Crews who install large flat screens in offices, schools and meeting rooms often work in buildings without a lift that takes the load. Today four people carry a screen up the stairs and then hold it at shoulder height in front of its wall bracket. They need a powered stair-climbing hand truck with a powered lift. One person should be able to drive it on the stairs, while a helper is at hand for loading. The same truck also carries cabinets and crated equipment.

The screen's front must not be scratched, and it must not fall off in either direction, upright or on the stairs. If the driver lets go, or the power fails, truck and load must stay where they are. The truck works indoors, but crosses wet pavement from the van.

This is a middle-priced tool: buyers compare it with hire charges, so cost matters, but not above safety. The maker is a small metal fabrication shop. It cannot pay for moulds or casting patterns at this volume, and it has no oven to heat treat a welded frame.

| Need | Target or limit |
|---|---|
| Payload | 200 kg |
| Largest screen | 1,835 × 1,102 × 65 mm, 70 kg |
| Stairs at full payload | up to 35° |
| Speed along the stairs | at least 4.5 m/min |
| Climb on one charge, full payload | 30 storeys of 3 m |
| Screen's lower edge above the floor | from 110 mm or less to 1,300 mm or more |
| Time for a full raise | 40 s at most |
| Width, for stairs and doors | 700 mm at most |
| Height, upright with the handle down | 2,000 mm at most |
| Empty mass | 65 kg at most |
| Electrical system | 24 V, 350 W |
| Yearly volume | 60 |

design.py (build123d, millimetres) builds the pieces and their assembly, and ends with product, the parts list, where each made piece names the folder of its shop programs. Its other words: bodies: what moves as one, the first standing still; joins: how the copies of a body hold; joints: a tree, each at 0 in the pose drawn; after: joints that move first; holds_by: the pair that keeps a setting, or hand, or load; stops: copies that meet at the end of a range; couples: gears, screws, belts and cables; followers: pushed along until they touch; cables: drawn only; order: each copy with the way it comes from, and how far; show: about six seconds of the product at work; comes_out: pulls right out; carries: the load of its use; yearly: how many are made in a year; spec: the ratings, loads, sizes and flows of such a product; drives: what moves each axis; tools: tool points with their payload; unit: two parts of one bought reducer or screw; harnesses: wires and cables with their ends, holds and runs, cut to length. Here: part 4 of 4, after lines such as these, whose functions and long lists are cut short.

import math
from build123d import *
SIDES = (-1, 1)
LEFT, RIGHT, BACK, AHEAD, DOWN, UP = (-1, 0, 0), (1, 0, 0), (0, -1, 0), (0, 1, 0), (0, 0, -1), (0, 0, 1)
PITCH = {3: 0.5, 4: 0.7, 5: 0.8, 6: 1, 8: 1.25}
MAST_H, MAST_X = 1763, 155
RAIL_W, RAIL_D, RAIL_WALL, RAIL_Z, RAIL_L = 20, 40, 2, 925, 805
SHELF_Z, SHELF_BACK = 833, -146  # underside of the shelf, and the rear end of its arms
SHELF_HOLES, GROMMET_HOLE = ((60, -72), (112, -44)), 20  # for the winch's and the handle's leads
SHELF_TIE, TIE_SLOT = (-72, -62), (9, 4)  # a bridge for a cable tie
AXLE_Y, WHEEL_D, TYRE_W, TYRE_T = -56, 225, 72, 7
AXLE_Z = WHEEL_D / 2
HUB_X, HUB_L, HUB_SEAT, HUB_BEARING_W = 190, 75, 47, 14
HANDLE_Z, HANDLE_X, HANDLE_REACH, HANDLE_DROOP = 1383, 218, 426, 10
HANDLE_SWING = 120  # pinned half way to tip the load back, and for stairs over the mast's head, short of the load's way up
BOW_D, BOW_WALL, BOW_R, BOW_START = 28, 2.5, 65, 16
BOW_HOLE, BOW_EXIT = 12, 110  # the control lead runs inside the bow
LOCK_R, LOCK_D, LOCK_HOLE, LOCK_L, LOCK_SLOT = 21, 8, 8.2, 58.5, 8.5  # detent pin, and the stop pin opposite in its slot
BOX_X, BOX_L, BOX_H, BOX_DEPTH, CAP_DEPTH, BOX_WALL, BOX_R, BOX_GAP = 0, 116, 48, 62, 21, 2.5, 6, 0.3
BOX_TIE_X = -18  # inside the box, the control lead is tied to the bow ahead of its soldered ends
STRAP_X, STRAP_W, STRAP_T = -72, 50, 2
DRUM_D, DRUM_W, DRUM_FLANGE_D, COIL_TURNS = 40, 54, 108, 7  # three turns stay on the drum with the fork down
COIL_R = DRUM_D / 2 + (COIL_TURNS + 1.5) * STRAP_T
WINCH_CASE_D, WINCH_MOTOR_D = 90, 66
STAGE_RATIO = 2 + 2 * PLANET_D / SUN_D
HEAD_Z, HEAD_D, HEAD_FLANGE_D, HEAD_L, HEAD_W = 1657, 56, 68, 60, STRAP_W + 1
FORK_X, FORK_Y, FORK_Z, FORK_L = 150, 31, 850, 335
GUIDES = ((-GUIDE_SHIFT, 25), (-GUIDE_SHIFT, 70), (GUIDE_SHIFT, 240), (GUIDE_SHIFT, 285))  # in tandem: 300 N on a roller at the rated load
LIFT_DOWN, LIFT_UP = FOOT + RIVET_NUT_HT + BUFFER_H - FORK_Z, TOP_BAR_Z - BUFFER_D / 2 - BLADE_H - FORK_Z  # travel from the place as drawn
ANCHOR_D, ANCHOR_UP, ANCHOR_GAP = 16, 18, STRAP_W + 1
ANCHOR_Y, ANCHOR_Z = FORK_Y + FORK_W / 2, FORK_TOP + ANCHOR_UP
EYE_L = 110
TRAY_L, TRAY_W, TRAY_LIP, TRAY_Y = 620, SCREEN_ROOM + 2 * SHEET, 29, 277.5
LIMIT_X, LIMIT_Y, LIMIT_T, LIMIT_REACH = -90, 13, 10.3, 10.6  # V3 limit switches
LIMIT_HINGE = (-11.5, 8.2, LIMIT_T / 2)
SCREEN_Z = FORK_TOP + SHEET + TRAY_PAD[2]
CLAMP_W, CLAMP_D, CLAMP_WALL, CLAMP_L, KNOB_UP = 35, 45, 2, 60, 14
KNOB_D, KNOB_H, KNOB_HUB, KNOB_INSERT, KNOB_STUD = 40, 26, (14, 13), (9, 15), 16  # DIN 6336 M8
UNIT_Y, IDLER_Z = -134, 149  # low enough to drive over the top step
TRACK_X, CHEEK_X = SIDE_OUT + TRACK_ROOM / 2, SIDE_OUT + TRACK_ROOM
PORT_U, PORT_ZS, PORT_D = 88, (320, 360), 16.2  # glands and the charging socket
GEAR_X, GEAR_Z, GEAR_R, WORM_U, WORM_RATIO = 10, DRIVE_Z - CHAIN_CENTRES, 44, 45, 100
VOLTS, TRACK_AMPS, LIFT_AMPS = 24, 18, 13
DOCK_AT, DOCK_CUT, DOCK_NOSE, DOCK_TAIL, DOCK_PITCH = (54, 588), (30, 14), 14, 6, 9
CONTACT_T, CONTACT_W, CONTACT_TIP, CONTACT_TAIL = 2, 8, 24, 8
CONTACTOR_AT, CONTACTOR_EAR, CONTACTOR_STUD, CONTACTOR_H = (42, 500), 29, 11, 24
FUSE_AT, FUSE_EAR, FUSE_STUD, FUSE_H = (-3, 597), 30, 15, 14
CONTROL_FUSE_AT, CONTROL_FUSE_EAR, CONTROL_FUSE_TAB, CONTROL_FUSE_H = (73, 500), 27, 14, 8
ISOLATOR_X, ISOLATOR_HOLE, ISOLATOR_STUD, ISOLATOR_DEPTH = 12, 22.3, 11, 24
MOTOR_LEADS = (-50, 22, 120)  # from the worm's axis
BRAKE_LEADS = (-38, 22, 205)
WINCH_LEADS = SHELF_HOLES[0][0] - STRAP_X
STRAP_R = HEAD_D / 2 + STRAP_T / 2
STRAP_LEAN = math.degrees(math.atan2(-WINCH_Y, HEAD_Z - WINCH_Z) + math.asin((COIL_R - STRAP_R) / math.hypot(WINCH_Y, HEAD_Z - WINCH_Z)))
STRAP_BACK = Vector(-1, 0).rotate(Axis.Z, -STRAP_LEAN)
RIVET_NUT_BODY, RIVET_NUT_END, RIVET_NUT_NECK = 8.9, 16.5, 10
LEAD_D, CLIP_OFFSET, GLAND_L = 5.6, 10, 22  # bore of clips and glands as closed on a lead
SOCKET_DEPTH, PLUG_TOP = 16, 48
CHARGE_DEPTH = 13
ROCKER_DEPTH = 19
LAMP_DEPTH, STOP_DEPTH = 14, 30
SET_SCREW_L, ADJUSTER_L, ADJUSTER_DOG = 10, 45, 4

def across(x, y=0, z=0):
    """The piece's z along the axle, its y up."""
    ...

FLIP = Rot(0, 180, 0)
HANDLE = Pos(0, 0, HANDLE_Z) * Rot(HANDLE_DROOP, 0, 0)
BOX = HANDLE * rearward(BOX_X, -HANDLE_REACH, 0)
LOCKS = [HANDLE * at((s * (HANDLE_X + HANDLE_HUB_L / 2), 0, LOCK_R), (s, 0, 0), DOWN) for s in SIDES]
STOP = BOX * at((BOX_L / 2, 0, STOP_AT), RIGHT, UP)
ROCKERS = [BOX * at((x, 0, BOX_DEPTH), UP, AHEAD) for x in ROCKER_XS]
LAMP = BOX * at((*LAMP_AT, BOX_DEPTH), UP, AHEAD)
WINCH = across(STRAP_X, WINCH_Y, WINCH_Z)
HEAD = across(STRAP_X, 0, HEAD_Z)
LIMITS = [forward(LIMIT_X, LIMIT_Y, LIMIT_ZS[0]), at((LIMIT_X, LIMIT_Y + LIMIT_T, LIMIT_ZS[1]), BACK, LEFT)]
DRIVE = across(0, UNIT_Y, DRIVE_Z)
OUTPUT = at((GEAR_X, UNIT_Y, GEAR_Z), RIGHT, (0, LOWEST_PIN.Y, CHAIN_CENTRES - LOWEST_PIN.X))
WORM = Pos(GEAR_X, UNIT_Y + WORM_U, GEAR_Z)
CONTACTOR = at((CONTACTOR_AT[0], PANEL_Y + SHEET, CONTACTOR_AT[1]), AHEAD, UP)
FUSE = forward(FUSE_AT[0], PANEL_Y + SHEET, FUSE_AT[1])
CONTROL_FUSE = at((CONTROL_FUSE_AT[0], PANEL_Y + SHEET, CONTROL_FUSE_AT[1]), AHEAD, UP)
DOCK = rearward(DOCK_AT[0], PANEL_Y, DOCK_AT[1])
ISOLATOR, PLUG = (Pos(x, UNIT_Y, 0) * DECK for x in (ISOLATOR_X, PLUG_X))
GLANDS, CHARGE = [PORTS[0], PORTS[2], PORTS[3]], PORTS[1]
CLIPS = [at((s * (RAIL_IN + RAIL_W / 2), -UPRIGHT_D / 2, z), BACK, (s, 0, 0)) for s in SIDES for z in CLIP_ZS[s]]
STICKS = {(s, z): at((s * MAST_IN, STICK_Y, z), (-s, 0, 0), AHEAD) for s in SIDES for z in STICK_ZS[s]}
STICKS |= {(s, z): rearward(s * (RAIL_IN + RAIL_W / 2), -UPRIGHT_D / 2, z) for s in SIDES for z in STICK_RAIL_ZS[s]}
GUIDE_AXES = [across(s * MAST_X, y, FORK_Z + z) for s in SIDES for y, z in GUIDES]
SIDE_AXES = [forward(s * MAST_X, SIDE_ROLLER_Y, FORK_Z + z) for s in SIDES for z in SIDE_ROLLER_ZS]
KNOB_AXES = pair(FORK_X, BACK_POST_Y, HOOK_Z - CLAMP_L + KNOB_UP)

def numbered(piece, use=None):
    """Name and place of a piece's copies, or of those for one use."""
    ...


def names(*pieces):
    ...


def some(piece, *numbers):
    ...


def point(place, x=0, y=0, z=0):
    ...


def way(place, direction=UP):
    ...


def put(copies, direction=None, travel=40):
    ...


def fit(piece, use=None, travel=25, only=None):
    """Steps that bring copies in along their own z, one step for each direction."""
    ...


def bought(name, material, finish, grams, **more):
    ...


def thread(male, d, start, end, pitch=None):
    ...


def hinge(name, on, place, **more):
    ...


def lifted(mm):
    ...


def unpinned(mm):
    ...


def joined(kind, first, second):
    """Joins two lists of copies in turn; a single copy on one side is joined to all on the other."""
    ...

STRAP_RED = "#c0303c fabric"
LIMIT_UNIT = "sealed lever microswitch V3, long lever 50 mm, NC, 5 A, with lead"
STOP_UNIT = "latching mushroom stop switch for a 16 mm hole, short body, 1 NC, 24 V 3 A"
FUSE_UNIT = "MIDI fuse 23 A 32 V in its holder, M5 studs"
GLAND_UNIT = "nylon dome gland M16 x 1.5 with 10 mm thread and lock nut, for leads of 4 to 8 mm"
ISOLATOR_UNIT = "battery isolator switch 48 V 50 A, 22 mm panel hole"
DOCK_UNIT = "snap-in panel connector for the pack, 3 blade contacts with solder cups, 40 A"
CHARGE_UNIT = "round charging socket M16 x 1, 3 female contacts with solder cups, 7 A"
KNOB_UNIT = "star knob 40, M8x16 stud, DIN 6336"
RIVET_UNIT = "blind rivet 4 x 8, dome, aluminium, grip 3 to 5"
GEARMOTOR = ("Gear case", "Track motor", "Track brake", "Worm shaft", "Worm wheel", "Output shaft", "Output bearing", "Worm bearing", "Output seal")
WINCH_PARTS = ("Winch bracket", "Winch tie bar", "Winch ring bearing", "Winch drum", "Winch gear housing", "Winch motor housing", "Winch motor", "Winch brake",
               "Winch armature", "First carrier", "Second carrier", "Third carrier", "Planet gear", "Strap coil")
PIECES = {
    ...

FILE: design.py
    "Knob stud": bought(KNOB_UNIT, "steel", "zinc steel", 12.3, threads=[thread(True, 8, (0, 0, 0), (0, 0, -KNOB_STUD))]),
    "Lower buffer": bought("polyurethane rubber buffer 20 x 15, 90 Shore A, stud M6 x 18", "polyurethane rubber", "black rubber", 12, threads=[thread(True, 6, (0, 0, 0), (0, 0, -18))]),
    "Rivet nut": bought("blind rivet nut M6, flat head, sheet 3-5.5, steel", "steel", "zinc steel", 4.7, threads=[thread(False, 6, (0, 0, -RIVET_NUT_NECK), (0, 0, -RIVET_NUT_END))]),
    "Upper buffer": bought("hollow polyurethane rubber buffer 20 x 12 x 24, 90 Shore A", "polyurethane rubber", "black rubber", 6),
    "Mast cap": bought("tube end plug 50 x 30", "LDPE", "light grey plastic", 6),
    "Rail cap": bought("tube end plug 40 x 20", "LDPE", "light grey plastic", 4),
    "Tube plug": bought("tube end plug 30 x 30, for a 4 wall", "LDPE", "light grey plastic", 4),

    "Post plug": bought("tube end plug 30 x 30, for a 2 wall", "LDPE", "light grey plastic", 4),
    "Fork plug": bought("tube end plug 40 x 30", "LDPE", "light grey plastic", 5),
    "Grommet": bought("quick-fit rubber grommet, bore 14, for a 20 mm hole in 4 mm plate", "rubber EPDM", "black rubber", 2, flexible=True),
    "Bow grommet": bought("push-in rubber grommet, bore 9, for a 12 mm hole", "rubber EPDM", "black rubber", 0.5, flexible=True),
    "Cable clip": bought("nylon P-clip 6 mm, 12 wide, M4, black", "PA6", "black plastic", 1),
    "Stick-on clip": bought("self-adhesive nylon cable clip 13 x 13, for a 5 mm lead", "PA6", "light grey plastic", 0.4),
    "Gland": bought(GLAND_UNIT, "PA6", "light grey plastic", 7, threads=[thread(True, 16, (0, 0, 0), (0, 0, -10), 1.5)]),
    "Gland nut": bought(GLAND_UNIT, "PA6", "light grey plastic", 1, threads=[thread(False, 16, (0, 0, 0), (0, 0, 5), 1.5)]),
    "Battery": bought("plug-in lithium-ion battery pack 24 V 13.6 Ah in its own hard case, with 30 A protection board, thermistor and 5 A charging fuse", "ABS", "dark grey plastic", 2200),
    "Battery dock": bought(DOCK_UNIT, "PA6-GF30", "black plastic", 8),
    "Dock contact": bought(DOCK_UNIT, "brass C260", "chrome", 4),
    "Contactor": bought("DC contactor 50 A, coil 24 V 2 W, M5 studs", "PA6-GF30", "black plastic", 70),
    "Fuse holder": bought(FUSE_UNIT, "PA6-GF30", "black plastic", 20),
    "Fuse": bought(FUSE_UNIT, "copper", "green plastic", 4),
    "Control fuse": bought("mini blade fuse 2 A 32 V in its holder, 6.3 tabs", "PA6-GF30", "black plastic", 10),
    "Isolator": bought(ISOLATOR_UNIT, "PA6-GF30", "black plastic", 60, threads=[thread(True, 22, (0, 0, 0), (0, 0, 12), 1.5)]),
    "Isolator nut": bought(ISOLATOR_UNIT, "PA6-GF30", "black plastic", 3, threads=[thread(False, 22, (0, 0, 0), (0, 0, 5), 1.5)]),
    "Winch socket": bought("Powerpole snap-in panel socket, 6 poles, 45 A", "PC", "white plastic", 35),
    "Winch plug": bought("Powerpole plug, 6 poles, 45 A", "PC", "white plastic", 40),
    "Charging socket": bought(CHARGE_UNIT, "zinc", "chrome", 12, threads=[thread(True, 16, (0, 0, 0), (0, 0, -10), 1)]),
    "Charging socket nut": bought(CHARGE_UNIT, "zinc", "chrome", 2, threads=[thread(False, 16, (0, 0, 0), (0, 0, 3), 1)]),
    "Limit switch": bought(LIMIT_UNIT, "pbt", "black plastic", 6),
    "Limit lever": bought(LIMIT_UNIT, "stainless steel 304", "stainless steel", 0.6),
    "Run switch": bought("rocker switch 21 x 15, (on)-off-(on), 6 A", "pa66", "black plastic", 4),
    "Speed switch": bought("rocker switch 21 x 15, on-on, 6 A", "pa66", "black plastic", 4),
    "Charge lamp": bought("snap-in LED indicator 8 mm, green, 20 mA", "PC", "green plastic", 1),
    "Stop button": bought(STOP_UNIT, "pa6", "black plastic", 10, threads=[thread(True, 16, (0, 0, 0), (0, 0, -10), 1)]),
    "Stop button head": bought(STOP_UNIT, "pa6", "red plastic", 6),
    "Stop button nut": bought(STOP_UNIT, "pa6", "grey plastic", 1.5, threads=[thread(False, 16, (0, 0, 0), (0, 0, 4), 1)]),
    "Large washer M8": bought("large washer ISO 7093 M8", "steel", "zinc steel", 6),
    **{f"{kind} {size}": {"bought": f"{standard} {size}"} for kind, standard, sizes in (
        ("Bolt", "ISO4017", ("M8x16", "M8x20", "M8x25", "M8x50")),
        ("Cap screw", "ISO4762", ("M5x35", "M5x20")),
        ("Button screw", "ISO7380", ("M5x16", "M5x12", "M4x8", "M3x20", "M3x6")),
        ("Countersunk screw", "ISO10642", ("M5x16", "M4x12", "M4x10")),
        ("Nut", "ISO4032", ("M4",)),
        ("Lock nut", "ISO10511", ("M3",)),
        ("Washer", "ISO7089", ("M8", "M3"))) for size in sizes},
    "Pivot screw": bought("shoulder screw 10 x 40, M8, ISO 7379, 12.9", "alloy steel 12.9", "zinc steel", 39, threads=[thread(True, 8, (0, 0, 0), (0, 0, -13))]),
    "Detent pin": bought("detent pin 8 x 50 with ring, hardened stainless, 60 kN double shear", "stainless steel 420", "stainless steel", 28),
    "Stop pin": bought("slotted spring pin ISO 8752 8 x 40, heavy duty, 42.76 kN", "spring steel", "blackened steel", 9),
    "Bow pin": bought("slotted spring pin ISO 8752 6 x 35, heavy duty, 26.04 kN", "spring steel", "blackened steel", 4.7),
    "Blind rivet": bought(RIVET_UNIT, "aluminium AlMg3.5", "aluminium", 0.33, set=True),
    "Rivet mandrel": bought(RIVET_UNIT, "mild steel", "zinc steel", 0.37),
    "Tapping screw": {"bought": "TAPPING 2.9x19"},
    "Set screw": {"bought": "ISO4026 M6x10"},
    "Adjuster": bought("dog point socket set screw DIN 915 M8 x 45 with nylon locking patch", "steel", "blackened steel", 14, threads=[thread(True, 8, (0, 0, 0), (0, 0, ADJUSTER_L - ADJUSTER_DOG))]),
    "Wheel washer": {"bought": "ISO7089 M20"},
    "Shim": bought("shim ring DIN 988 20 x 28 x 1", "steel", "steel", 2.4),
    "Circlip": bought("external circlip DIN 471 20 x 1.2", "spring steel", "blackened steel", 1.3, flexible=True),
    "Clinch nut": {"bought": "CLINCH M4"},
    "Clinch stud": {"bought": "STUD M4x10"},
    "Standoff": {"bought": "STANDOFF M3x8"},
    "Screen": bought("flat screen 80 inch", "aluminium", "#8d9c94 paint", 50000, prop=True),
    "Screen glass": bought("flat screen 80 inch", "glass", "#15191b plastic", 19600, prop=True),
    "Screen handle": bought("flat screen 80 inch", "aluminium", "chrome", 100, prop=True),
}

JOINS = [
    # TIG fillet welds, in a jig
    *[j for piece in ("Foot", "Wheel plate", "Hanger lug", "Shelf arm", "Handle boss") for j in joined("weld", names(piece), names("Upright"))],
    *[j for upright in names("Upright") for j in joined("weld", names("Cross member"), [upright])],
    *[j for rail in names("Left rail", "Right rail") for j in joined("weld", names("Rung"), [rail])],
    *joined("weld", names("Left rail", "Right rail"), names("Upright")),
    *joined("weld", names("Left rail", "Right rail"), names("Head saddle")),
    *joined("weld", names("Wheel plate"), names("Foot")),
    *joined("weld", ["Shelf rail-1"], names("Shelf arm")),
    *joined("weld", ["Shelf-1"], [*names("Shelf arm", "Shelf rail"), "Cross member-3"]),
    ["Lower switch tab-1", "Upright-1", "weld"], ["Upper switch tab-1", "Left rail-1", "weld"],
    *[j for piece in ("Fork beam", "Post", "Back post", "Blade") for j in joined("weld", names(piece), names("Fork"))],
    *joined("weld", ["Fork tie-1"], names("Fork")),
    *[j for tie in names("Fork tie")[1:] for j in joined("weld", [tie], names("Back post"))],
    *[j for piece in ("Clamp hook", "Weld nut") for j in joined("weld", names(piece), names("Clamp sleeve"))],
    *joined("weld", ["Fork beam-1"], names("Slat", "Anchor lug")),
    *joined("weld", ["Fork tie-1"], names("Slat")),
    *joined("weld", names("Blade"), names("Post")),
    *joined("weld", ["Screen tray-1"], names("Fork")),
    ["Striker-1", "Post-1", "weld"],
    *joined("weld", names("Handle socket"), names("Handle hub")),
    *joined("glue", names("Handle socket"), ["Handle bow-1"]),  # epoxy, cured and then pinned in a jig that holds both hubs in line
    *joined("press", names("Bow pin"), names("Handle socket")),
    *joined("glue", names("Rung pad"), names("Rung")),
    *[[name, names("Upright", "Left rail", "Right rail")[(s > 0) + 2 * (z > RAIL_Z)], "glue"] for name, (s, z) in zip(names("Stick-on clip"), STICKS)],
    *joined("glue", list(numbered("Stick-on clip", "bar")), ["Cross bar-4"]),
    *joined("glue", list(numbered("Stick-on clip", "panel")), ["Battery clamp-1"]),
    *joined("glue", names("Screen pad", "Lip pad"), ["Screen tray-1"]),
    *joined("glue", names("Hook pad"), names("Clamp hook")),
    *joined("glue", list(numbered("Battery pad", "tray")), ["Battery tray-1"]),
    *joined("glue", list(numbered("Battery pad", "keeper")), ["Battery keeper-1"]),
    *joined("press", names("Mast cap", "Rail cap", "Tube plug", "Post plug", "Fork plug"), names("Upright", "Left rail", "Right rail", "Foot", "Shelf arm", "Post", "Fork", "Back post")),
    *joined("press", names("Stop pin"), names("Handle hub")),
    *joined("crimp", names("Rivet nut"), names("Foot")),
    *joined("crimp", names("Blind rivet"), names("Rivet mandrel")),
    *joined("press", names("Guide pin"), names("Blade")),
    *joined("press", names("Side pin"), names("Blade")),
    *joined("press", list(numbered("Bearing outer ring", "head")), ["Head roller-1"]),
    *joined("glue", some("Bearing outer ring", 1, 2), names("Bearing housing")),  # retaining compound
    *joined("press", some("Bearing outer ring", 3, 4, 5, 6), names("Idler")),
    *joined("press", [*numbered("Clinch nut", "flange"), *numbered("Clinch nut", "battery"), *names("Clinch stud", "Standoff")], ["Battery clamp-1"]),
    *joined("press", list(numbered("Clinch nut", "deck")), ["Deck-1"]),
    *joined("press", list(numbered("Clinch nut", "tray")), ["Battery tray-1"]),
    ["Winch plug-1", "Winch socket-1", "press"],  # held by its contacts' detent springs
    *joined("press", names("Bow grommet"), ["Handle bow-1"]),
    *joined("glue", list(numbered("Bolt M8x20", "shaft")), ["Drive shaft-1"]),  # thread lock; every screw in metal has it, but only these are listed
    *joined("snap", names("Grommet"), ["Shelf-1"]),
    *joined("snap", names("Run switch", "Speed switch", "Charge lamp"), ["Switch box-1"]),
    ["Winch socket-1", "Deck-1", "snap"], ["Battery dock-1", "Battery clamp-1", "snap"],
    ["Strap eye-1", "Anchor pin-1", "tie"],  # a sewn eye, free to turn on the pin
    *joined("rests", ["Screen-1"], names("Screen pad")),
]

MAST_STEPS = [
    put("Upright-1"), put(names("Cross member", "Left rail", "Lower switch tab"), RIGHT),
    put([*names("Rung", "Upper switch tab"), "Head saddle-1"], RIGHT), put("Right rail-1", RIGHT), put("Head saddle-2", LEFT), put("Upright-2", RIGHT),
    put(names("Foot"), AHEAD), put(["Wheel plate-1", "Hanger lug-1", "Handle boss-1"], LEFT), put(["Wheel plate-2", "Hanger lug-2", "Handle boss-2"], RIGHT),
    put(names("Shelf arm"), BACK), put("Shelf rail-1", BACK), put("Shelf-1", UP),
]
CARRIAGE_STEPS = [
    put("Fork beam-1"), put(names("Anchor lug"), UP), put("Fork-1", LEFT), put("Fork-2", RIGHT), put(names("Slat"), AHEAD), put("Fork tie-1", AHEAD),
    put(names("Post"), UP), put(names("Blade"), BACK, 60), put("Striker-1", RIGHT),
    put(names("Back post"), UP), put(names("Fork tie")[1:], AHEAD), put("Screen tray-1", UP),  # powder coated here
    put(names("Side roller"), RIGHT), put(names("Side pin"), BACK), *fit("Guide pin"), *fit("Guide roller"), *fit("Fork plug"), *fit("Post plug"), *fit("Screen pad"), *fit("Lip pad"),
]
HANDLE_STEPS = [put("Handle bow-1"), put(["@hub 1", "@hub 2"], way(HANDLE, AHEAD), 80), *fit("Bow pin", travel=40), *fit("Bow grommet")]
BOX_STEPS = [
    put("Switch box-1"), put(names("Stop button", "Stop button head"), way(STOP)),
    {"put": ["Stop button nut-1"], "path": [[-STOP_DEPTH, 0, 0], way(BOX, (0, 0, -BOX_DEPTH))]},
    put(names("Run switch", "Speed switch", "Charge lamp"), way(LAMP)),
]
PANEL_STEPS = [
    put("Battery clamp-1"), *fit("Clinch nut", "flange"), *fit("Clinch nut", "battery"), put(names("Clinch stud", "Standoff"), BACK), put(names("Battery dock", "Dock contact"), BACK, 25),
    put(names("Controller", "Contactor", "Control fuse"), AHEAD), put(names("Fuse holder", "Fuse"), AHEAD), *fit("Button screw M3x6"), *fit("Nut M4"), *fit("Stick-on clip", "panel"),
]
DECK_STEPS = [put("Deck-1"), *fit("Clinch nut", "deck"), put("Isolator-1", way(ISOLATOR, DOWN)), *fit("Isolator nut", travel=40), *fit("Winch socket")]
TRAY_STEPS = [put("Battery tray-1"), *fit("Clinch nut", "tray"), put("Cross bar-3", DOWN), *fit("Button screw M5x12", "tray"), *fit("Battery pad", "tray")]


def bearing(k):
    return [f"Bearing inner ring-{k}", f"Bearing outer ring-{k}"]


HEAD_STEPS = [put("Head roller-1"), put(bearing(7), LEFT), put(bearing(8), RIGHT), put("Head shaft-1", RIGHT, 90), *fit("Circlip", "head", 170)]


def clamp_steps(s, n):
    out = (s, 0, 0)
    return [put(f"Clamp sleeve-{n}"), put(f"Weld nut-{n}", out), put(f"Clamp hook-{n}", BACK),  # powder coated here
            *fit("Hook pad", s), put([f"Star knob-{n}", f"Knob stud-{n}"], out)]


def limit_steps(k):
    return [put([f"Limit switch-{k}", f"Limit lever-{k}"], AHEAD), *fit("Button screw M3x20", k), *fit("Washer M3", k), *fit("Lock nut M3", k)]


def side_groups(s, n, side):
    """One side's idler in its yoke, its track with pulley and idler, its plate with spacers and rail, and its cheek with the shaft's bearing."""
    out, inward, screws = (s, 0, 0), (-s, 0, 0), names("Countersunk screw M5x16")[n - 1::2]
    return [
        {"group": f"{side} idler", "steps": [
            put(f"Idler-{n}"), put(bearing(2 * n + 1), out), put(bearing(2 * n + 2), inward), put(f"Shim-{2 * n - 1}", out), put(f"Shim-{2 * n}", inward),
            put(f"Idler yoke-{n}", UP, 80), put(f"Idler axle-{n}", out, 70)]},
        # The guide rib won't pass over mounted wheels: they are laid into the slack loop, and go on with it.
        {"group": f"{side} track", "steps": [put(f"Track-{n}"), put(f"Drive pulley-{n}", out, 70), put(f"@{side} idler", out, 70)]},
        {"group": f"{side} wall", "steps": [
            put(f"{side.title()} side plate-1"), put(f"Tension spacer-{n}", out), put(screws[:2], inward),
            put(some("Track spacer", 3 * n - 2, 3 * n - 1, 3 * n), out), put(screws[2:], inward),
            put(f"Backing rail-{n}", BACK), *fit("Cap screw M5x20", s, 35)]},
        {"group": f"{side} cheek", "steps": [
            put(f"Bearing housing-{n}"), put(bearing(n), inward), put(f"{side.title()} cheek-1", inward), *fit("Countersunk screw M4x12", only=inward)]},
    ]


SIDE_SCREWS = list(numbered("Button screw M5x16", "side"))
CRAWLER_STEPS = [
    put("@left wall"), put(["@gearmotor", "Cross bar-1", "Cross bar-2", "@tray", "@cover bar"], RIGHT), put(SIDE_SCREWS[::2], LEFT), put("@shaft", RIGHT, 80),
    {"put": ["Chain-1"], "in_place": "threaded"},  # closed with its connecting link
    put("Chain guard-1", DOWN, 110), *fit("Button screw M4x8", "guard"),
    put("@right wall", RIGHT, 80), put(SIDE_SCREWS[1::2], RIGHT), put("@deck", UP, 70), *fit("Button screw M5x12", "deck"),
    *fit("Gland"), *fit("Gland nut"), *fit("Charging socket"), *fit("Charging socket nut"),
    *fit("Pulley key"), put("@left track", LEFT, 70), put("@right track", RIGHT, 70), *fit("Adjuster", travel=40), *fit("Shim", "pulley"), *fit("Shim", "bearing"),
    put("@left cheek", LEFT), put("@right cheek", RIGHT), *fit("Button screw M5x16", "cheek"),
    *[step for use in ("shaft", "idler") for piece in ("Large washer M8", "Bolt M8x20") for step in fit(piece, use)],
    put("@panel", AHEAD, 140), *fit("Countersunk screw M4x10"),
]
ORDER = [
    *MAST_STEPS,
    put(names("Rung pad"), UP, 35), *fit("Rail cap"), *fit("Tube plug"), *fit("Rivet nut"), *fit("Lower buffer"), *fit("Grommet"), *fit("Stick-on clip", "mast"),
    {"put": names(*WINCH_PARTS), "path": [[0, 0, 10], [0, -150, 0]]}, *fit("Washer M8", "winch"), *fit("Bolt M8x16"), *limit_steps(1),
    {"group": "gearmotor", "steps": [
        put(names(*GEARMOTOR)), *fit("Output key"), put("Motor sprocket-1", LEFT), fit("Set screw")[1],
        put("Motor plate-1", AHEAD), *fit("Large washer M8", "gearmotor"), *fit("Bolt M8x25", travel=30)]},
    {"group": "shaft", "steps": [put("Drive shaft-1"), *fit("Sprocket key"), put("Shaft sprocket-1", LEFT, 115), fit("Set screw")[0]]},
    {"group": "cover bar", "steps": [put("Cross bar-4"), *fit("Stick-on clip", "bar")]},
    {"group": "tray", "steps": TRAY_STEPS}, {"group": "deck", "steps": DECK_STEPS}, {"group": "panel", "steps": PANEL_STEPS},
    *side_groups(-1, 1, "left"), *side_groups(1, 2, "right"),
    {"group": "crawler", "steps": CRAWLER_STEPS}, put("@crawler", BACK, 150),
    put(some("Spacer sleeve", 3, 4), DOWN, 50), put("Axle-1", RIGHT, 460),
    {"put": some("Spacer sleeve", 1, 2), "path": [[0, -10, 0], [0, 0, 185], [0, -200, 0]]}, put("Hanger rod-1", RIGHT, 360), *fit("Large washer M8", "hanger"), *fit("Bolt M8x20", "hanger"),
    *fit("Wheel spacer", travel=105), *[put([f"{p}-{n}" for p in ("Wheel rim", "Wheel bearings", "Tyre")], (s, 0, 0), 95) for n, s in enumerate(SIDES, 1)],
    *fit("Wheel washer"), *fit("Circlip", "axle"),
    {"group": "carriage", "steps": CARRIAGE_STEPS}, put("@carriage", UP, MAST_H - FORK_Z + 40), *limit_steps(2),
    *[{"group": f"buffer {k}", "steps": [put(f"Crush tube-{k}"), put(f"Upper buffer-{k}", RIGHT)]} for k in (1, 2)],
    put(["@buffer 1", "@buffer 2", "Top bar-1"], UP), *fit("Washer M8", "top bar"), *fit("Bolt M8x50", travel=55), *fit("Mast cap"),
    {"group": "head", "steps": HEAD_STEPS}, {"put": ["@head"], "path": [[0, 0, 43], [0, -70, 0]]}, *fit("Cap screw M5x35", travel=45),
    {"put": ["Strap run-1"], "in_place": "threaded"},
    put("Strap eye-1", UP), *fit("Anchor pin", travel=80), *fit("Anchor circlip", travel=15),
    *[{"group": f"hub {k}", "steps": [put(f"Handle hub-{k}"), put(f"Handle socket-{k}", way(HANDLE, BACK))]} for k in (1, 2)],
    {"group": "handle", "steps": HANDLE_STEPS}, put("@handle", way(HANDLE, BACK), 70),
    *fit("Pivot screw", travel=65), *fit("Stop pin", travel=55), *fit("Detent pin", travel=65),
    {"group": "switches", "steps": BOX_STEPS}, put("@switches", way(BOX)), *fit("Switch box cap"), *fit("Tapping screw", travel=35),
    *fit("Cable clip"), put(names("Blind rivet", "Rivet mandrel"), BACK), *fit("Winch plug", travel=20),
    {"put": ["Service cover-1"], "path": [[0, 3.5, 0], [0, 0, 135], [0, 60, 0]]}, *fit("Button screw M5x12", "cover"),
    put("Battery-1", BACK, 130), *fit("Button screw M4x8", "battery"),
    {"group": "keeper", "steps": [put("Battery keeper-1"), *fit("Battery pad", "keeper")]}, put("@keeper", BACK), *fit("Button screw M4x8", "keeper"),
    {"put": ["Hood-1"], "path": [[0, 0, 25], [0, -130, 0]]}, *fit("Button screw M5x12", "hood"), *fit("Button screw M4x8", "hood"),
    put(names("Screen", "Screen glass", "Screen handle"), UP, 60),
    *[{"group": f"clamp {n}", "steps": clamp_steps(s, n)} for n, s in enumerate(SIDES, 1)], put(["@clamp 1", "@clamp 2"], UP, 60),
]
PIN_DRAWN = 24  # clear of the boss
GUIDE_NAMES = [f"{side} {end} guide" for side in ("left", "right") for end in ("bottom", "lower", "upper", "top")]
SIDE_ROLLER_NAMES = [f"{side} {end} side roller" for side in ("left", "right") for end in ("lower", "upper")]
CLAMPS = [(n, s, f"{side} clamp", f"{side} knob") for n, (s, side) in enumerate(zip(SIDES, ("left", "right")), 1)]

# The strap's fall, warp by warp, from the head roller down to the eye; the middle warp goes on to the drum.
# Coil, run, fall and eye are one length of webbing
STRAP_FALL = [{"d": STRAP_T + 1, "finish": STRAP_RED, "through": [["frame", [x, STRAP_R + 0.5, HEAD_Z], list(DOWN)], ["carriage", [x, ANCHOR_Y - ANCHOR_D / 2, ANCHOR_Z + EYE_L], list(DOWN)]]}
              for x in range(STRAP_X - STRAP_W // 2 + 1, STRAP_X + STRAP_W // 2, STRAP_T + 1)]
STRAP_UP = way(Rot(-STRAP_LEAN, 0, 0))
STRAP_CORE = {"d": STRAP_T - 0.5, "finish": STRAP_RED, "through": [
    ["drum", point(WINCH, y=-DRUM_D / 2 - STRAP_T), list(BACK)], ["frame", point(WINCH, *STRAP_BACK * COIL_R), STRAP_UP], ["frame", point(HEAD, *STRAP_BACK * STRAP_R), STRAP_UP],
    ["frame", point(HEAD, y=STRAP_R), list(AHEAD)], *STRAP_FALL[len(STRAP_FALL) // 2]["through"]]}


# ---------------------------------------------------------------- wiring
# BAT, 24 V, 19 A: from the battery's dock through the 23 A fuse and the isolator to the contactor (6 mm2).
# VM, 24 V, 18 A, limited to 24 A: from the contactor to J1. One motor runs at a time.
# +24V, 1 A: from BAT by the Control tap (4 mm2), the 2 A control fuse and J4. +5V, 30 mA: from it by U7, for processor, switches and lamp.
# SAFE, 24 V, 0.7 A: from +24V through the stop button (Handle lead, J5); it feeds the contactor, both brakes and, by U8, the gate drivers' +12V.
# Track motor, 18 A: bridge Q1 to Q4, J2, Track motor leads. Its brake, 0.33 A, and thermal switch: Q10 and an input, J6, Track brake leads.
# Winch motor, 13 A: bridge Q5 to Q8, J3. Its brake, 0.25 A, and thermal switch: Q11 and an input, J7. All by Winch feed and Winch lead.
# A thermal switch only signals: the controller then stops the motor and lets its brake fall in.
# Contactor coil, 0.08 A: Q9, J4, Contactor leads. Limit switches: inputs on J8 and J9, by their own leads. Run and speed switches, lamp: J5, Handle lead.
# Charger, 3 A: Charging leads, to the battery's own fused contact, ahead of the isolator; its plug grounds CHARGING (J10), which holds the drives off.
# The processor's program (soft start, current limit, interlocks) is not part of this design

def bay(x, u, z):
    return [x, UNIT_Y + u, z]


def end(copy, by, place, spot, out, row=None, **more):
    """A wire's end, given in its piece's own axes."""
    return {"on": copy, "by": by, "at": point(place, *spot), "out": way(place, out), **({"row": way(place, row)} if row else {}), **more}


def socket(reference, **more):
    return {"board": "Controller-1", "ref": reference, **more}


def dock_pin(k):
    """Minus (-1), charging (0) or plus (1)."""
    return end(f"Dock contact-{k + 2}", "solder", DOCK, (k * DOCK_PITCH, 0, -CONTACT_TAIL), DOWN)


def control_fuse_tab(k):
    return end("Control fuse-1", "spade 6.3", CONTROL_FUSE, (k * CONTROL_FUSE_TAB, 0, CONTROL_FUSE_H + 1), UP)


def gland(k):
    return {"by": f"Gland-{k}", "at": point(GLANDS[k - 1], z=GLAND_L - 6), "along": way(GLANDS[k - 1])}


def clip(k):
    return {"by": f"Cable clip-{k}", "at": point(CLIPS[k - 1], CLIP_OFFSET, 0, LEAD_D / 2 + 1.2), "along": list(UP), "after": f"Cable clip-{k}"}


def stick(use, k):
    name, place = list(numbered("Stick-on clip", use).items())[k]
    return {"by": name, "at": point(place, z=LEAD_D / 2 + 1.2), "along": list(UP)}


def sticks(side, low, high):
    """The stick-on clips on one side of the mast between two heights, each named by its own."""
    return {f"at {z}": stick("mast", k) for k, (s, z) in enumerate(STICKS) if s == side and low < z < high}


def heavy_lead(name, net, first, run, second, **holds):
    return {"name": name, "after": "@panel", "ends": {"a": first, "b": second}, "holds": holds, "runs": [["a", *run, "b"]], "wires": [[net, "a.1", "b.1", "6 mm2 red silicone", TRACK_AMPS + 1]]}


def limit_lead(name, k, net, reference, holds, run):
    return {"name": name, "after": "Lock nut M3-4", "holds": holds, "runs": [["switch", *run, "board"]],
            "ends": {"switch": end(f"Limit switch-{k}", "lead", LIMITS[k - 1], (0, -8, LIMIT_T / 2), BACK), "board": socket(reference, fitted_in_place=True)},
            "cables": [{"kind": "2x0.25 PUR cable", "d": 5, "from": "switch", "to": "board", "cores": [[net, "1", "1", "brown", 0.01], ["GND", "2", "2", "blue", 0.01]]}]}


WINCH_WIRES = [("LIFT_A", "4 mm2 red silicone", LIFT_AMPS), ("LIFT_B", "4 mm2 black silicone", LIFT_AMPS), ("SAFE", "0.75 mm2 red", 0.25), ("LIFT_BRAKE", "0.75 mm2 white", 0.25),
               ("LIFT_THERMAL", "0.75 mm2 yellow", 0.01), ("GND", "0.75 mm2 black", 0.01)]
HANDLE_WIRES = [("+24V", "stop.1", "red", 0.7), ("SAFE", "stop.2", "pink", 0.7), ("GND", "speed.2", "black", 0.02), ("TRACK_UP", "tracks.1", "white", 0.01), ("TRACK_DOWN", "tracks.3", "brown", 0.01),
                ("LIFT_UP", "lift.1", "green", 0.01), ("LIFT_DOWN", "lift.3", "yellow", 0.01), ("SPEED", "speed.1", "grey", 0.01), ("LAMP", "lamp.1", "violet", 0.01)]
BOW_WAY = [point(HANDLE, x, -y) for x, y in (
    (HANDLE_X - 32, BOW_EXIT - 10), (HANDLE_X - 11, BOW_EXIT), (HANDLE_X + 5, BOW_EXIT + 24), (HANDLE_X, BOW_EXIT + 100), (HANDLE_X, HANDLE_REACH - BOW_R),
    (HANDLE_X - 0.3 * BOW_R, HANDLE_REACH - 0.3 * BOW_R), (HANDLE_X - BOW_R, HANDLE_REACH), (BOX_X + 24, HANDLE_REACH - 5))]

HARNESSES = [
    heavy_lead("Battery lead", "PLUS", dock_pin(1), [90, bay(60, 86, 602), bay(42, 82, 619)], end("Fuse holder-1", "ring M5", FUSE, (-FUSE_STUD, 0, FUSE_H), (-0.8, 0.6, 0), UP)),
    heavy_lead("Fuse lead", "FUSED", end("Fuse holder-1", "ring M5", FUSE, (FUSE_STUD, 0, FUSE_H), AHEAD, UP), [61],
               end("Isolator-1", "ring M5", ISOLATOR, (-ISOLATOR_STUD, 0, -ISOLATOR_DEPTH), AHEAD, DOWN)),
    heavy_lead("Isolator lead", "BAT", end("Isolator-1", "ring M5", ISOLATOR, (ISOLATOR_STUD, 0, -ISOLATOR_DEPTH), RIGHT, DOWN), [105, bay(72, 60, 640), "clip", 90, bay(62, 63, 562), bay(44, 72, 548)],
               end("Contactor-1", "ring M5", CONTACTOR, (CONTACTOR_STUD, 0, CONTACTOR_H), RIGHT, UP), clip=stick("panel", 0)),
    {"name": "Supply leads", "after": "@panel",
     "ends": {"plus": end("Contactor-1", "ring M5", CONTACTOR, (-CONTACTOR_STUD, 0, CONTACTOR_H), LEFT, UP), "minus": dock_pin(-1), "board": socket("J1", out=list(DOWN))},
     "holds": {"clip": stick("panel", 1)},
     "runs": [["plus", 105, bay(42, 76, 440), bay(26, 72, 419), "board"],
              ["minus", 150, bay(50, 79, 570), bay(60, 68, 535), bay(61, 60, 500), "clip", 130, bay(58, 66, 425), bay(38, 74, 406), bay(12, 72, 411), "board"]],
     "wires": [["VM", "plus.1", "board.1", "6 mm2 red silicone", TRACK_AMPS], ["GND", "minus.1", "board.2", "6 mm2 black silicone", TRACK_AMPS + 1]]},
    {"name": "Control tap", "after": "@panel",
     "ends": {"tap": end("Contactor-1", "ring M5", CONTACTOR, (CONTACTOR_STUD, 0, CONTACTOR_H + 1), (0.6, 0.8, 0), UP), "fuse": control_fuse_tab(1)},
     "runs": [["tap", 130, bay(72, 88, 540), bay(74, 103, 528), "fuse"]],
     "wires": [["BAT", "tap.1", "fuse.1", "4 mm2 red silicone", 1]]},
    {"name": "Contactor leads", "after": "@panel",
     "ends": {"fuse": control_fuse_tab(-1), "coil": end("Contactor-1", "lead", CONTACTOR, (22, -10, CONTACTOR_H - 6), RIGHT, UP), "board": socket("J4")},
     "runs": [["fuse", 105, bay(55, 100, 495), bay(20, 98, 515), "board"], ["coil", 70, bay(30, 84, 543), bay(20, 94, 535), "board"]],
     "wires": [["+24V", "fuse.1", "board.1", "0.75 mm2 red silicone", 1], ["SAFE", "coil.1", "board.2", "0.5 mm2 pink", 0.08], ["COIL", "coil.2", "board.3", "0.5 mm2 blue", 0.08]]},
    {"name": "Charging leads", "after": "@panel",
     "ends": {"inlet": end("Charging socket-1", "solder", CHARGE, (0, 0, -CHARGE_DEPTH), DOWN, RIGHT, pitch=4), "board": socket("J10"), "dock": dock_pin(0)},
     "holds": {"bar": stick("bar", 2)},
     "runs": [{"via": ["inlet", 105, bay(38, 92, 337), "bar"], "cover": "twisted"}, ["bar", 95, bay(17, 94, 460), "board"],
              ["bar", 220, bay(35, 94, 450), bay(52, 92, 510), bay(56, 79, 555), "dock"]],
     "wires": [["CHARGE", "inlet.1", "dock.1", "0.75 mm2 orange", 3], ["GND", "inlet.2", "board.2", "0.75 mm2 black", 3], ["CHARGING", "inlet.3", "board.1", "0.5 mm2 grey", 0.01]]},
    {"name": "Track motor leads", "after": "@panel",
     "ends": {"motor": end("Track motor-1", "lead", WORM, MOTOR_LEADS, UP, LEFT, pitch=5), "board": socket("J2", out=list(DOWN))},
     "runs": [["motor", 142, "board"]],
     "wires": [["TRACK_A", "motor.1", "board.1", "4 mm2 red silicone", TRACK_AMPS], ["TRACK_B", "motor.2", "board.2", "4 mm2 black silicone", TRACK_AMPS]]},
    {"name": "Track brake leads", "after": "@panel",
     "ends": {"brake": end("Track brake-1", "lead", WORM, BRAKE_LEADS, UP, AHEAD), "board": socket("J6")},
     "runs": [{"via": ["brake", 130, bay(-34, 82, 425), bay(-56, 92, 470), "board"], "cover": "sleeve"}],
     "wires": [[net, f"brake.{k}", f"board.{k}", f"0.25 mm2 {colour}", amps]
               for k, (net, colour, amps) in enumerate((("SAFE", "pink", 0.33), ("TRACK_BRAKE", "white", 0.33), ("THERMAL", "yellow", 0.01), ("GND", "black", 0.01)), 1)]},
    {"name": "Winch feed", "after": "@panel",
     "ends": {"motor": socket("J3", out=list(UP)), "brake": socket("J7"),
              "socket": end("Deck-1", "Powerpole 6", PLUG, (0, 0, -SOCKET_DEPTH), DOWN, RIGHT, drawn="Winch socket-1")},
     "runs": [["socket", 125, bay(-47, 60, 634), bay(-50, 68, 585), "motor"], ["socket", 145, bay(-34, 66, 636), bay(-32, 76, 590), bay(-24, 78, 563), "brake"]],
     "wires": [[net, pin, f"socket.{k}", size, amps] for k, ((net, size, amps), pin) in enumerate(zip(WINCH_WIRES, ("motor.1", "motor.2", "brake.1", "brake.2", "brake.3", "brake.4")), 1)]},
    {"name": "Winch lead", "after": "Winch plug-1",
     "ends": {"plug": end("Winch socket-1", "Powerpole 6", PLUG, (0, 0, PLUG_TOP), UP, RIGHT, drawn="Winch plug-1", fitted_in_place=True),
              "winch": end("Winch motor-1", "lead", WINCH, (0, -WINCH_MOTOR_D / 2 - 2, WINCH_LEADS), BACK, UP)},
     "holds": {"tie": {"tie": "Shelf-1", "at": [*SHELF_TIE, SHELF_Z - 5], "along": list(RIGHT)}},
     "runs": [["plug", 175, [-68, -32, 766], [-112, -48, 800], "tie", 200, [-10, -68, 820], [38, -72, 803], [*SHELF_HOLES[0], SHELF_Z], "winch"]],
     "wires": [[net, f"plug.{k}", f"winch.{k}", size, amps] for k, (net, size, amps) in enumerate(WINCH_WIRES, 1)]},
    limit_lead("Lower limit lead", 1, "LIMIT_DOWN", "J9", {**sticks(-1, 0, PORT_ZS[0]), "gland": gland(1), "bar": stick("bar", 1)},
               [146, [-110, 2, 111], [-135, -18, 145], "at 190", 66, "at 255", 90, [-136, -36, 303], "gland", 120, bay(-54, 92, 337), "bar", 135, bay(-58, 102, 475)]),
    limit_lead("Upper limit lead", 2, "LIMIT_UP", "J8", {**sticks(-1, PORT_ZS[1], MAST_H), "clip": clip(1), "gland": gland(2), "bar": stick("bar", 0)},
               [137, [-102, -4, 1587], [-120, -31, 1558], "at 1515", 121, "at 1395", 111, "at 1285", 112, "clip", 112, "at 1065", 116, "at 950", 73, [-132, -28, 920],
                "at 880", 146, "at 735", 146, "at 590", 146, "at 445", 110, [-136, -38, 380], "gland", 63, "bar", 145, bay(-72, 104, 485)]),
    {"name": "Handle lead", "after": "Detent pin-2",
     "ends": {"board": socket("J5", fitted_in_place=True),
              **{name: end(copy, "solder", place, (0, 0, -ROCKER_DEPTH), DOWN, RIGHT, pitch=7)
                 for name, copy, place in zip(("tracks", "lift", "speed"), names("Run switch", "Speed switch"), ROCKERS)},
              "lamp": end("Charge lamp-1", "solder", LAMP, (0, 0, -LAMP_DEPTH), DOWN, RIGHT, pitch=3),
              "stop": end("Stop button-1", "solder", STOP, (0, 0, -STOP_DEPTH), DOWN, AHEAD, pitch=6)},
     "holds": {"bar": stick("bar", 3), "gland": gland(3), **sticks(1, 0, MAST_H), "lower clip": clip(2), "upper clip": clip(3),
               "tie": {"tie": "Handle bow-1", "at": point(BOX, BOX_TIE_X, 0, BOW_D / 2 + 3), "along": way(BOX, LEFT)},
               "fork": {"at": point(BOX, -20, -12, 27), "along": way(BOX * Rot(0, 70, 0))}},
     "runs": [{"cover": "sleeve", "via": [
               "board", 140, bay(22, 102, 470), bay(52, 98, 425), "bar", 65, "gland", 110, [136, -38, 380], "at 445", 146, "at 590", 146, "at 735",
               234, [*SHELF_HOLES[1], SHELF_Z], [122, -31, 900], "at 950", 116, "at 1065", 112, "lower clip", 146, "upper clip",
               823, [144, -40, 1415], [156, -75, 1438], [168, -104, 1403], *BOW_WAY, point(BOX, z=BOW_D / 2), "tie",
               60, point(BOX, -38, 3, 20), point(BOX, -41, -10, 23), "fork"]},
              *[["fork", length, name] for name, length in (("tracks", 50), ("lift", 43), ("speed", 34), ("lamp", 72), ("stop", 54))]],
     "wires": [*[[net, f"board.{k}", pin, f"AWG24 {colour}", amps] for k, (net, pin, colour, amps) in enumerate(HANDLE_WIRES, 1)],
               *[["GND", a, b, "AWG24 black", 0.01] for a, b in (("speed.2", "lift.2"), ("lift.2", "tracks.2"), ("tracks.2", "lamp.2"))]]},
]

product = {
    "name": "Tracked stair climber with screen lift",
    "yearly": 60,
    "pieces": PIECES,
    "bodies": {
        "frame": ["Upright-1"],
        "carriage": [*names("Fork", "Fork beam", "Fork tie", "Slat", "Post", "Back post", "Blade", "Anchor lug", "Striker", "Guide pin", "Side pin", "Fork plug", "Post plug",
                            "Screen tray", "Screen pad", "Lip pad", "Anchor pin", "Anchor circlip", "Strap eye", "Screen", "Screen glass", "Screen handle")],
        **{clamp: [f"Clamp sleeve-{n}", f"Clamp hook-{n}", f"Weld nut-{n}", *numbered("Hook pad", s)] for n, s, clamp, _ in CLAMPS},
        **{knob: [f"Star knob-{n}", f"Knob stud-{n}"] for n, _, _, knob in CLAMPS},
        "handle": names("Handle bow", "Handle socket", "Handle hub", "Bow pin", "Stop pin", "Bow grommet", "Switch box", "Switch box cap", "Tapping screw",
                        "Run switch", "Speed switch", "Charge lamp", "Stop button", "Stop button nut"),
        "left pin": ["Detent pin-1"],
        "right pin": ["Detent pin-2"],
        **{name: some("Guide roller", 2 * k + 1, 2 * k + 2) for k, name in enumerate(GUIDE_NAMES)},
        **{name: some("Side roller", k) for k, name in enumerate(SIDE_ROLLER_NAMES, 1)},
        "head roller": ["Head roller-1", *numbered("Bearing outer ring", "head")],
        "drum": [*names("Winch drum", "Third carrier", "Strap coil"), *some("Planet gear", 7, 8, 9)],
        "second stage": ["Second carrier-1", *some("Planet gear", 4, 5, 6)],
        "first stage": ["First carrier-1", *some("Planet gear", 1, 2, 3)],
        "winch rotor": ["Winch armature-1"],
        "tracks": [*names("Drive shaft", "Drive pulley", "Pulley key", "Shaft sprocket", "Sprocket key"), "Set screw-1", *numbered("Shim", "pulley"), *numbered("Shim", "bearing"),
                   *numbered("Bearing inner ring", "shaft"), *numbered("Large washer M8", "shaft"), *numbered("Bolt M8x20", "shaft")],
        "gear output": [*names("Output shaft", "Worm wheel", "Motor sprocket", "Output key"), "Set screw-2"],
        "worm": ["Worm shaft-1"],
        "left idler": ["Idler-1", *some("Bearing outer ring", 3, 4)],
        "right idler": ["Idler-2", *some("Bearing outer ring", 5, 6)],
        "left wheel": ["Wheel rim-1", "Tyre-1"],
        "right wheel": ["Wheel rim-2", "Tyre-2"],
        "lower limit": ["Limit lever-1"],
        "upper limit": ["Limit lever-2"],
        "stop button": ["Stop button head-1"],
    },
    "joins": JOINS,

    "joints": [
        {"name": "lift", "type": "slide", "on": "frame", "moves": "carriage", "at": [0, 0, FORK_Z], "axis": list(UP), "range": [LIFT_DOWN, LIFT_UP]},
        *[hinge(name, "carriage", place) for name, place in zip(GUIDE_NAMES + SIDE_ROLLER_NAMES, GUIDE_AXES + SIDE_AXES)],
        # The hooks lie on this screen; they slide 450 further down for a smaller one.
        *[{"name": clamp, "type": "slide", "on": "carriage", "moves": clamp, "at": point(KNOB_AXES[n - 1]), "axis": list(UP), "range": [0, CLAMP_L + 5], "comes_out": True,
           "after": {knob: 360}, "holds_by": [f"Knob stud-{n}", f"Back post-{n}"]} for n, _, clamp, knob in CLAMPS],
        *[{"name": knob, "type": "screw", "on": clamp, "moves": knob, "at": point(KNOB_AXES[n - 1]), "axis": way(KNOB_AXES[n - 1]), "pitch": PITCH[8], "range": [0, 2700], "comes_out": True}
          for n, _, clamp, knob in CLAMPS],
        hinge("head roller", "frame", HEAD),
        *[hinge(name, "frame", WINCH) for name in ("drum", "second stage", "first stage", "winch rotor")],
        hinge("tracks", "frame", DRIVE), hinge("gear output", "frame", OUTPUT), hinge("worm", "frame", WORM),
        *[hinge(f"{side} idler", "frame", across(s * TRACK_X, UNIT_Y, IDLER_Z)) for s, side in zip(SIDES, ("left", "right"))],
        *[hinge(f"{side} wheel", "frame", across(s * (HUB_X + HUB_L / 2), AXLE_Y, AXLE_Z)) for s, side in zip(SIDES, ("left", "right"))],
        *[hinge(f"{end} limit", "frame", place * Pos(*LIMIT_HINGE) * FLIP, range=[0, 6.8]) for end, place in zip(("lower", "upper"), LIMITS)],
        {"name": "handle", "type": "hinge", "on": "frame", "moves": "handle", "at": point(HANDLE), "axis": list(LEFT), "range": [0, HANDLE_SWING],
         "after": unpinned(PIN_DRAWN), "holds_by": ["Detent pin-1", "Handle boss-1"]},
        *[{"name": name, "type": "slide", "on": "handle", "moves": name, "at": point(place), "axis": way(place), "range": [0, LOCK_L], "comes_out": True}
          for name, place in zip(unpinned(0), LOCKS)],
        {"name": "stop button", "type": "slide", "on": "handle", "moves": "stop button", "at": point(STOP), "axis": way(STOP, DOWN), "range": [0, 4], "holds_by": ["Stop button-1", "Stop button head-1"]},
    ],
    "stops": [
        {"joint": "lift", "at": LIFT_DOWN, "between": ["Fork-1", "Lower buffer-1"]},
        {"joint": "lift", "at": LIFT_UP, "between": ["Blade-1", "Upper buffer-1"]},
        *[{"joint": "handle", "at": angle, "between": ["Stop pin-1", "Handle boss-1"]} for angle in (0, HANDLE_SWING)],
    ],
    "couples": [
        {"follows": "drum", "drive": "lift", "ratio": math.degrees(1 / COIL_R), "cable": True},  # the coil's radius runs from 28 to 42
        {"follows": "second stage", "drive": "drum", "ratio": STAGE_RATIO, "between": ["Second carrier-1", "Planet gear-7"], "unit": True},
        {"follows": "first stage", "drive": "second stage", "ratio": STAGE_RATIO, "between": ["First carrier-1", "Planet gear-4"], "unit": True},
        {"follows": "winch rotor", "drive": "first stage", "ratio": STAGE_RATIO, "between": ["Winch armature-1", "Planet gear-1"], "unit": True},
        *[{"follows": name, "drive": "lift", "between": [roller, upright], "friction": True}
          for name, roller, upright in zip(GUIDE_NAMES, some("Guide roller", 2, 3, 6, 8, 10, 11, 14, 16), sorted(names("Upright") * len(GUIDES)))],
        {"follows": "gear output", "drive": "tracks", "between": ["Motor sprocket-1", "Shaft sprocket-1"], "belt": "Chain-1"},
        {"follows": "worm", "drive": "gear output", "ratio": WORM_RATIO, "between": ["Worm shaft-1", "Worm wheel-1"], "unit": True},
        {"follows": "left idler", "drive": "tracks", "between": ["Idler-1", "Drive pulley-1"], "belt": "Track-1"},
        {"follows": "right idler", "drive": "tracks", "between": ["Idler-2", "Drive pulley-2"], "belt": "Track-2"},
    ],
    "followers": [{"joint": f"{end} limit", "between": [f"Limit lever-{k}", "Striker-1"], "toward": -1} for k, end in enumerate(("lower", "upper"), 1)],
    "drives": [
        # 1.11 N m x 100 x 0.55 x 20/11 x 0.98; 16.5 rpm, or 5.4 m/min along the track.
        # With 200 kg and a friction of 0.2 on the rails, stairs of 35 degrees ask 98 N m, and of 42 degrees 108.
        {"joint": "tracks", "by": ["Track motor-1", "Worm shaft-1"], "rated": 108, "peak": 145, "speed": 99, "brake": True},
        # 0.8 N m x 216 x 0.7 on a full drum of radius 42; 200 kg, the carriage and the rollers' friction ask 2420 N
        {"joint": "lift", "by": ["Winch motor-1", "Winch armature-1"], "rated": 2850, "peak": 4000, "speed": 50, "brake": True},
    ],
    "tools": [{"on": "Screen tray-1", "at": [0, TRAY_Y, SCREEN_Z], "payload_kg": 200}],
    "carries": [{"on": some("Screen pad", 1, 2), "newtons": 1275}],  # the pads over the forks; with the screen's 70 kg, the rated 200 kg
    "cables": [STRAP_CORE, *STRAP_FALL],
    "harnesses": HARNESSES,
    "order": ORDER,
    "show": [
        {"move": lifted(LIFT_DOWN), "seconds": 1.3},
        {"move": unpinned(PIN_DRAWN), "seconds": 0.2},
        {"move": {"handle": HANDLE_SWING}, "seconds": 0.7},
        {"move": unpinned(0), "seconds": 0.2},
        {"move": {"tracks": 720, "left wheel": 340, "right wheel": 340}, "seconds": 1.6, "steady": True},
        {"move": unpinned(PIN_DRAWN), "seconds": 0.2},
        {"move": {"handle": 0}, "seconds": 0.7},
        {"move": unpinned(0), "seconds": 0.2},
        {"move": lifted(LIFT_UP), "seconds": 1.8},
        {"move": lifted(0), "seconds": 0.8},
    ],
    "spec": {"grams": 50000, "volts": 24, "watts": 350},
}
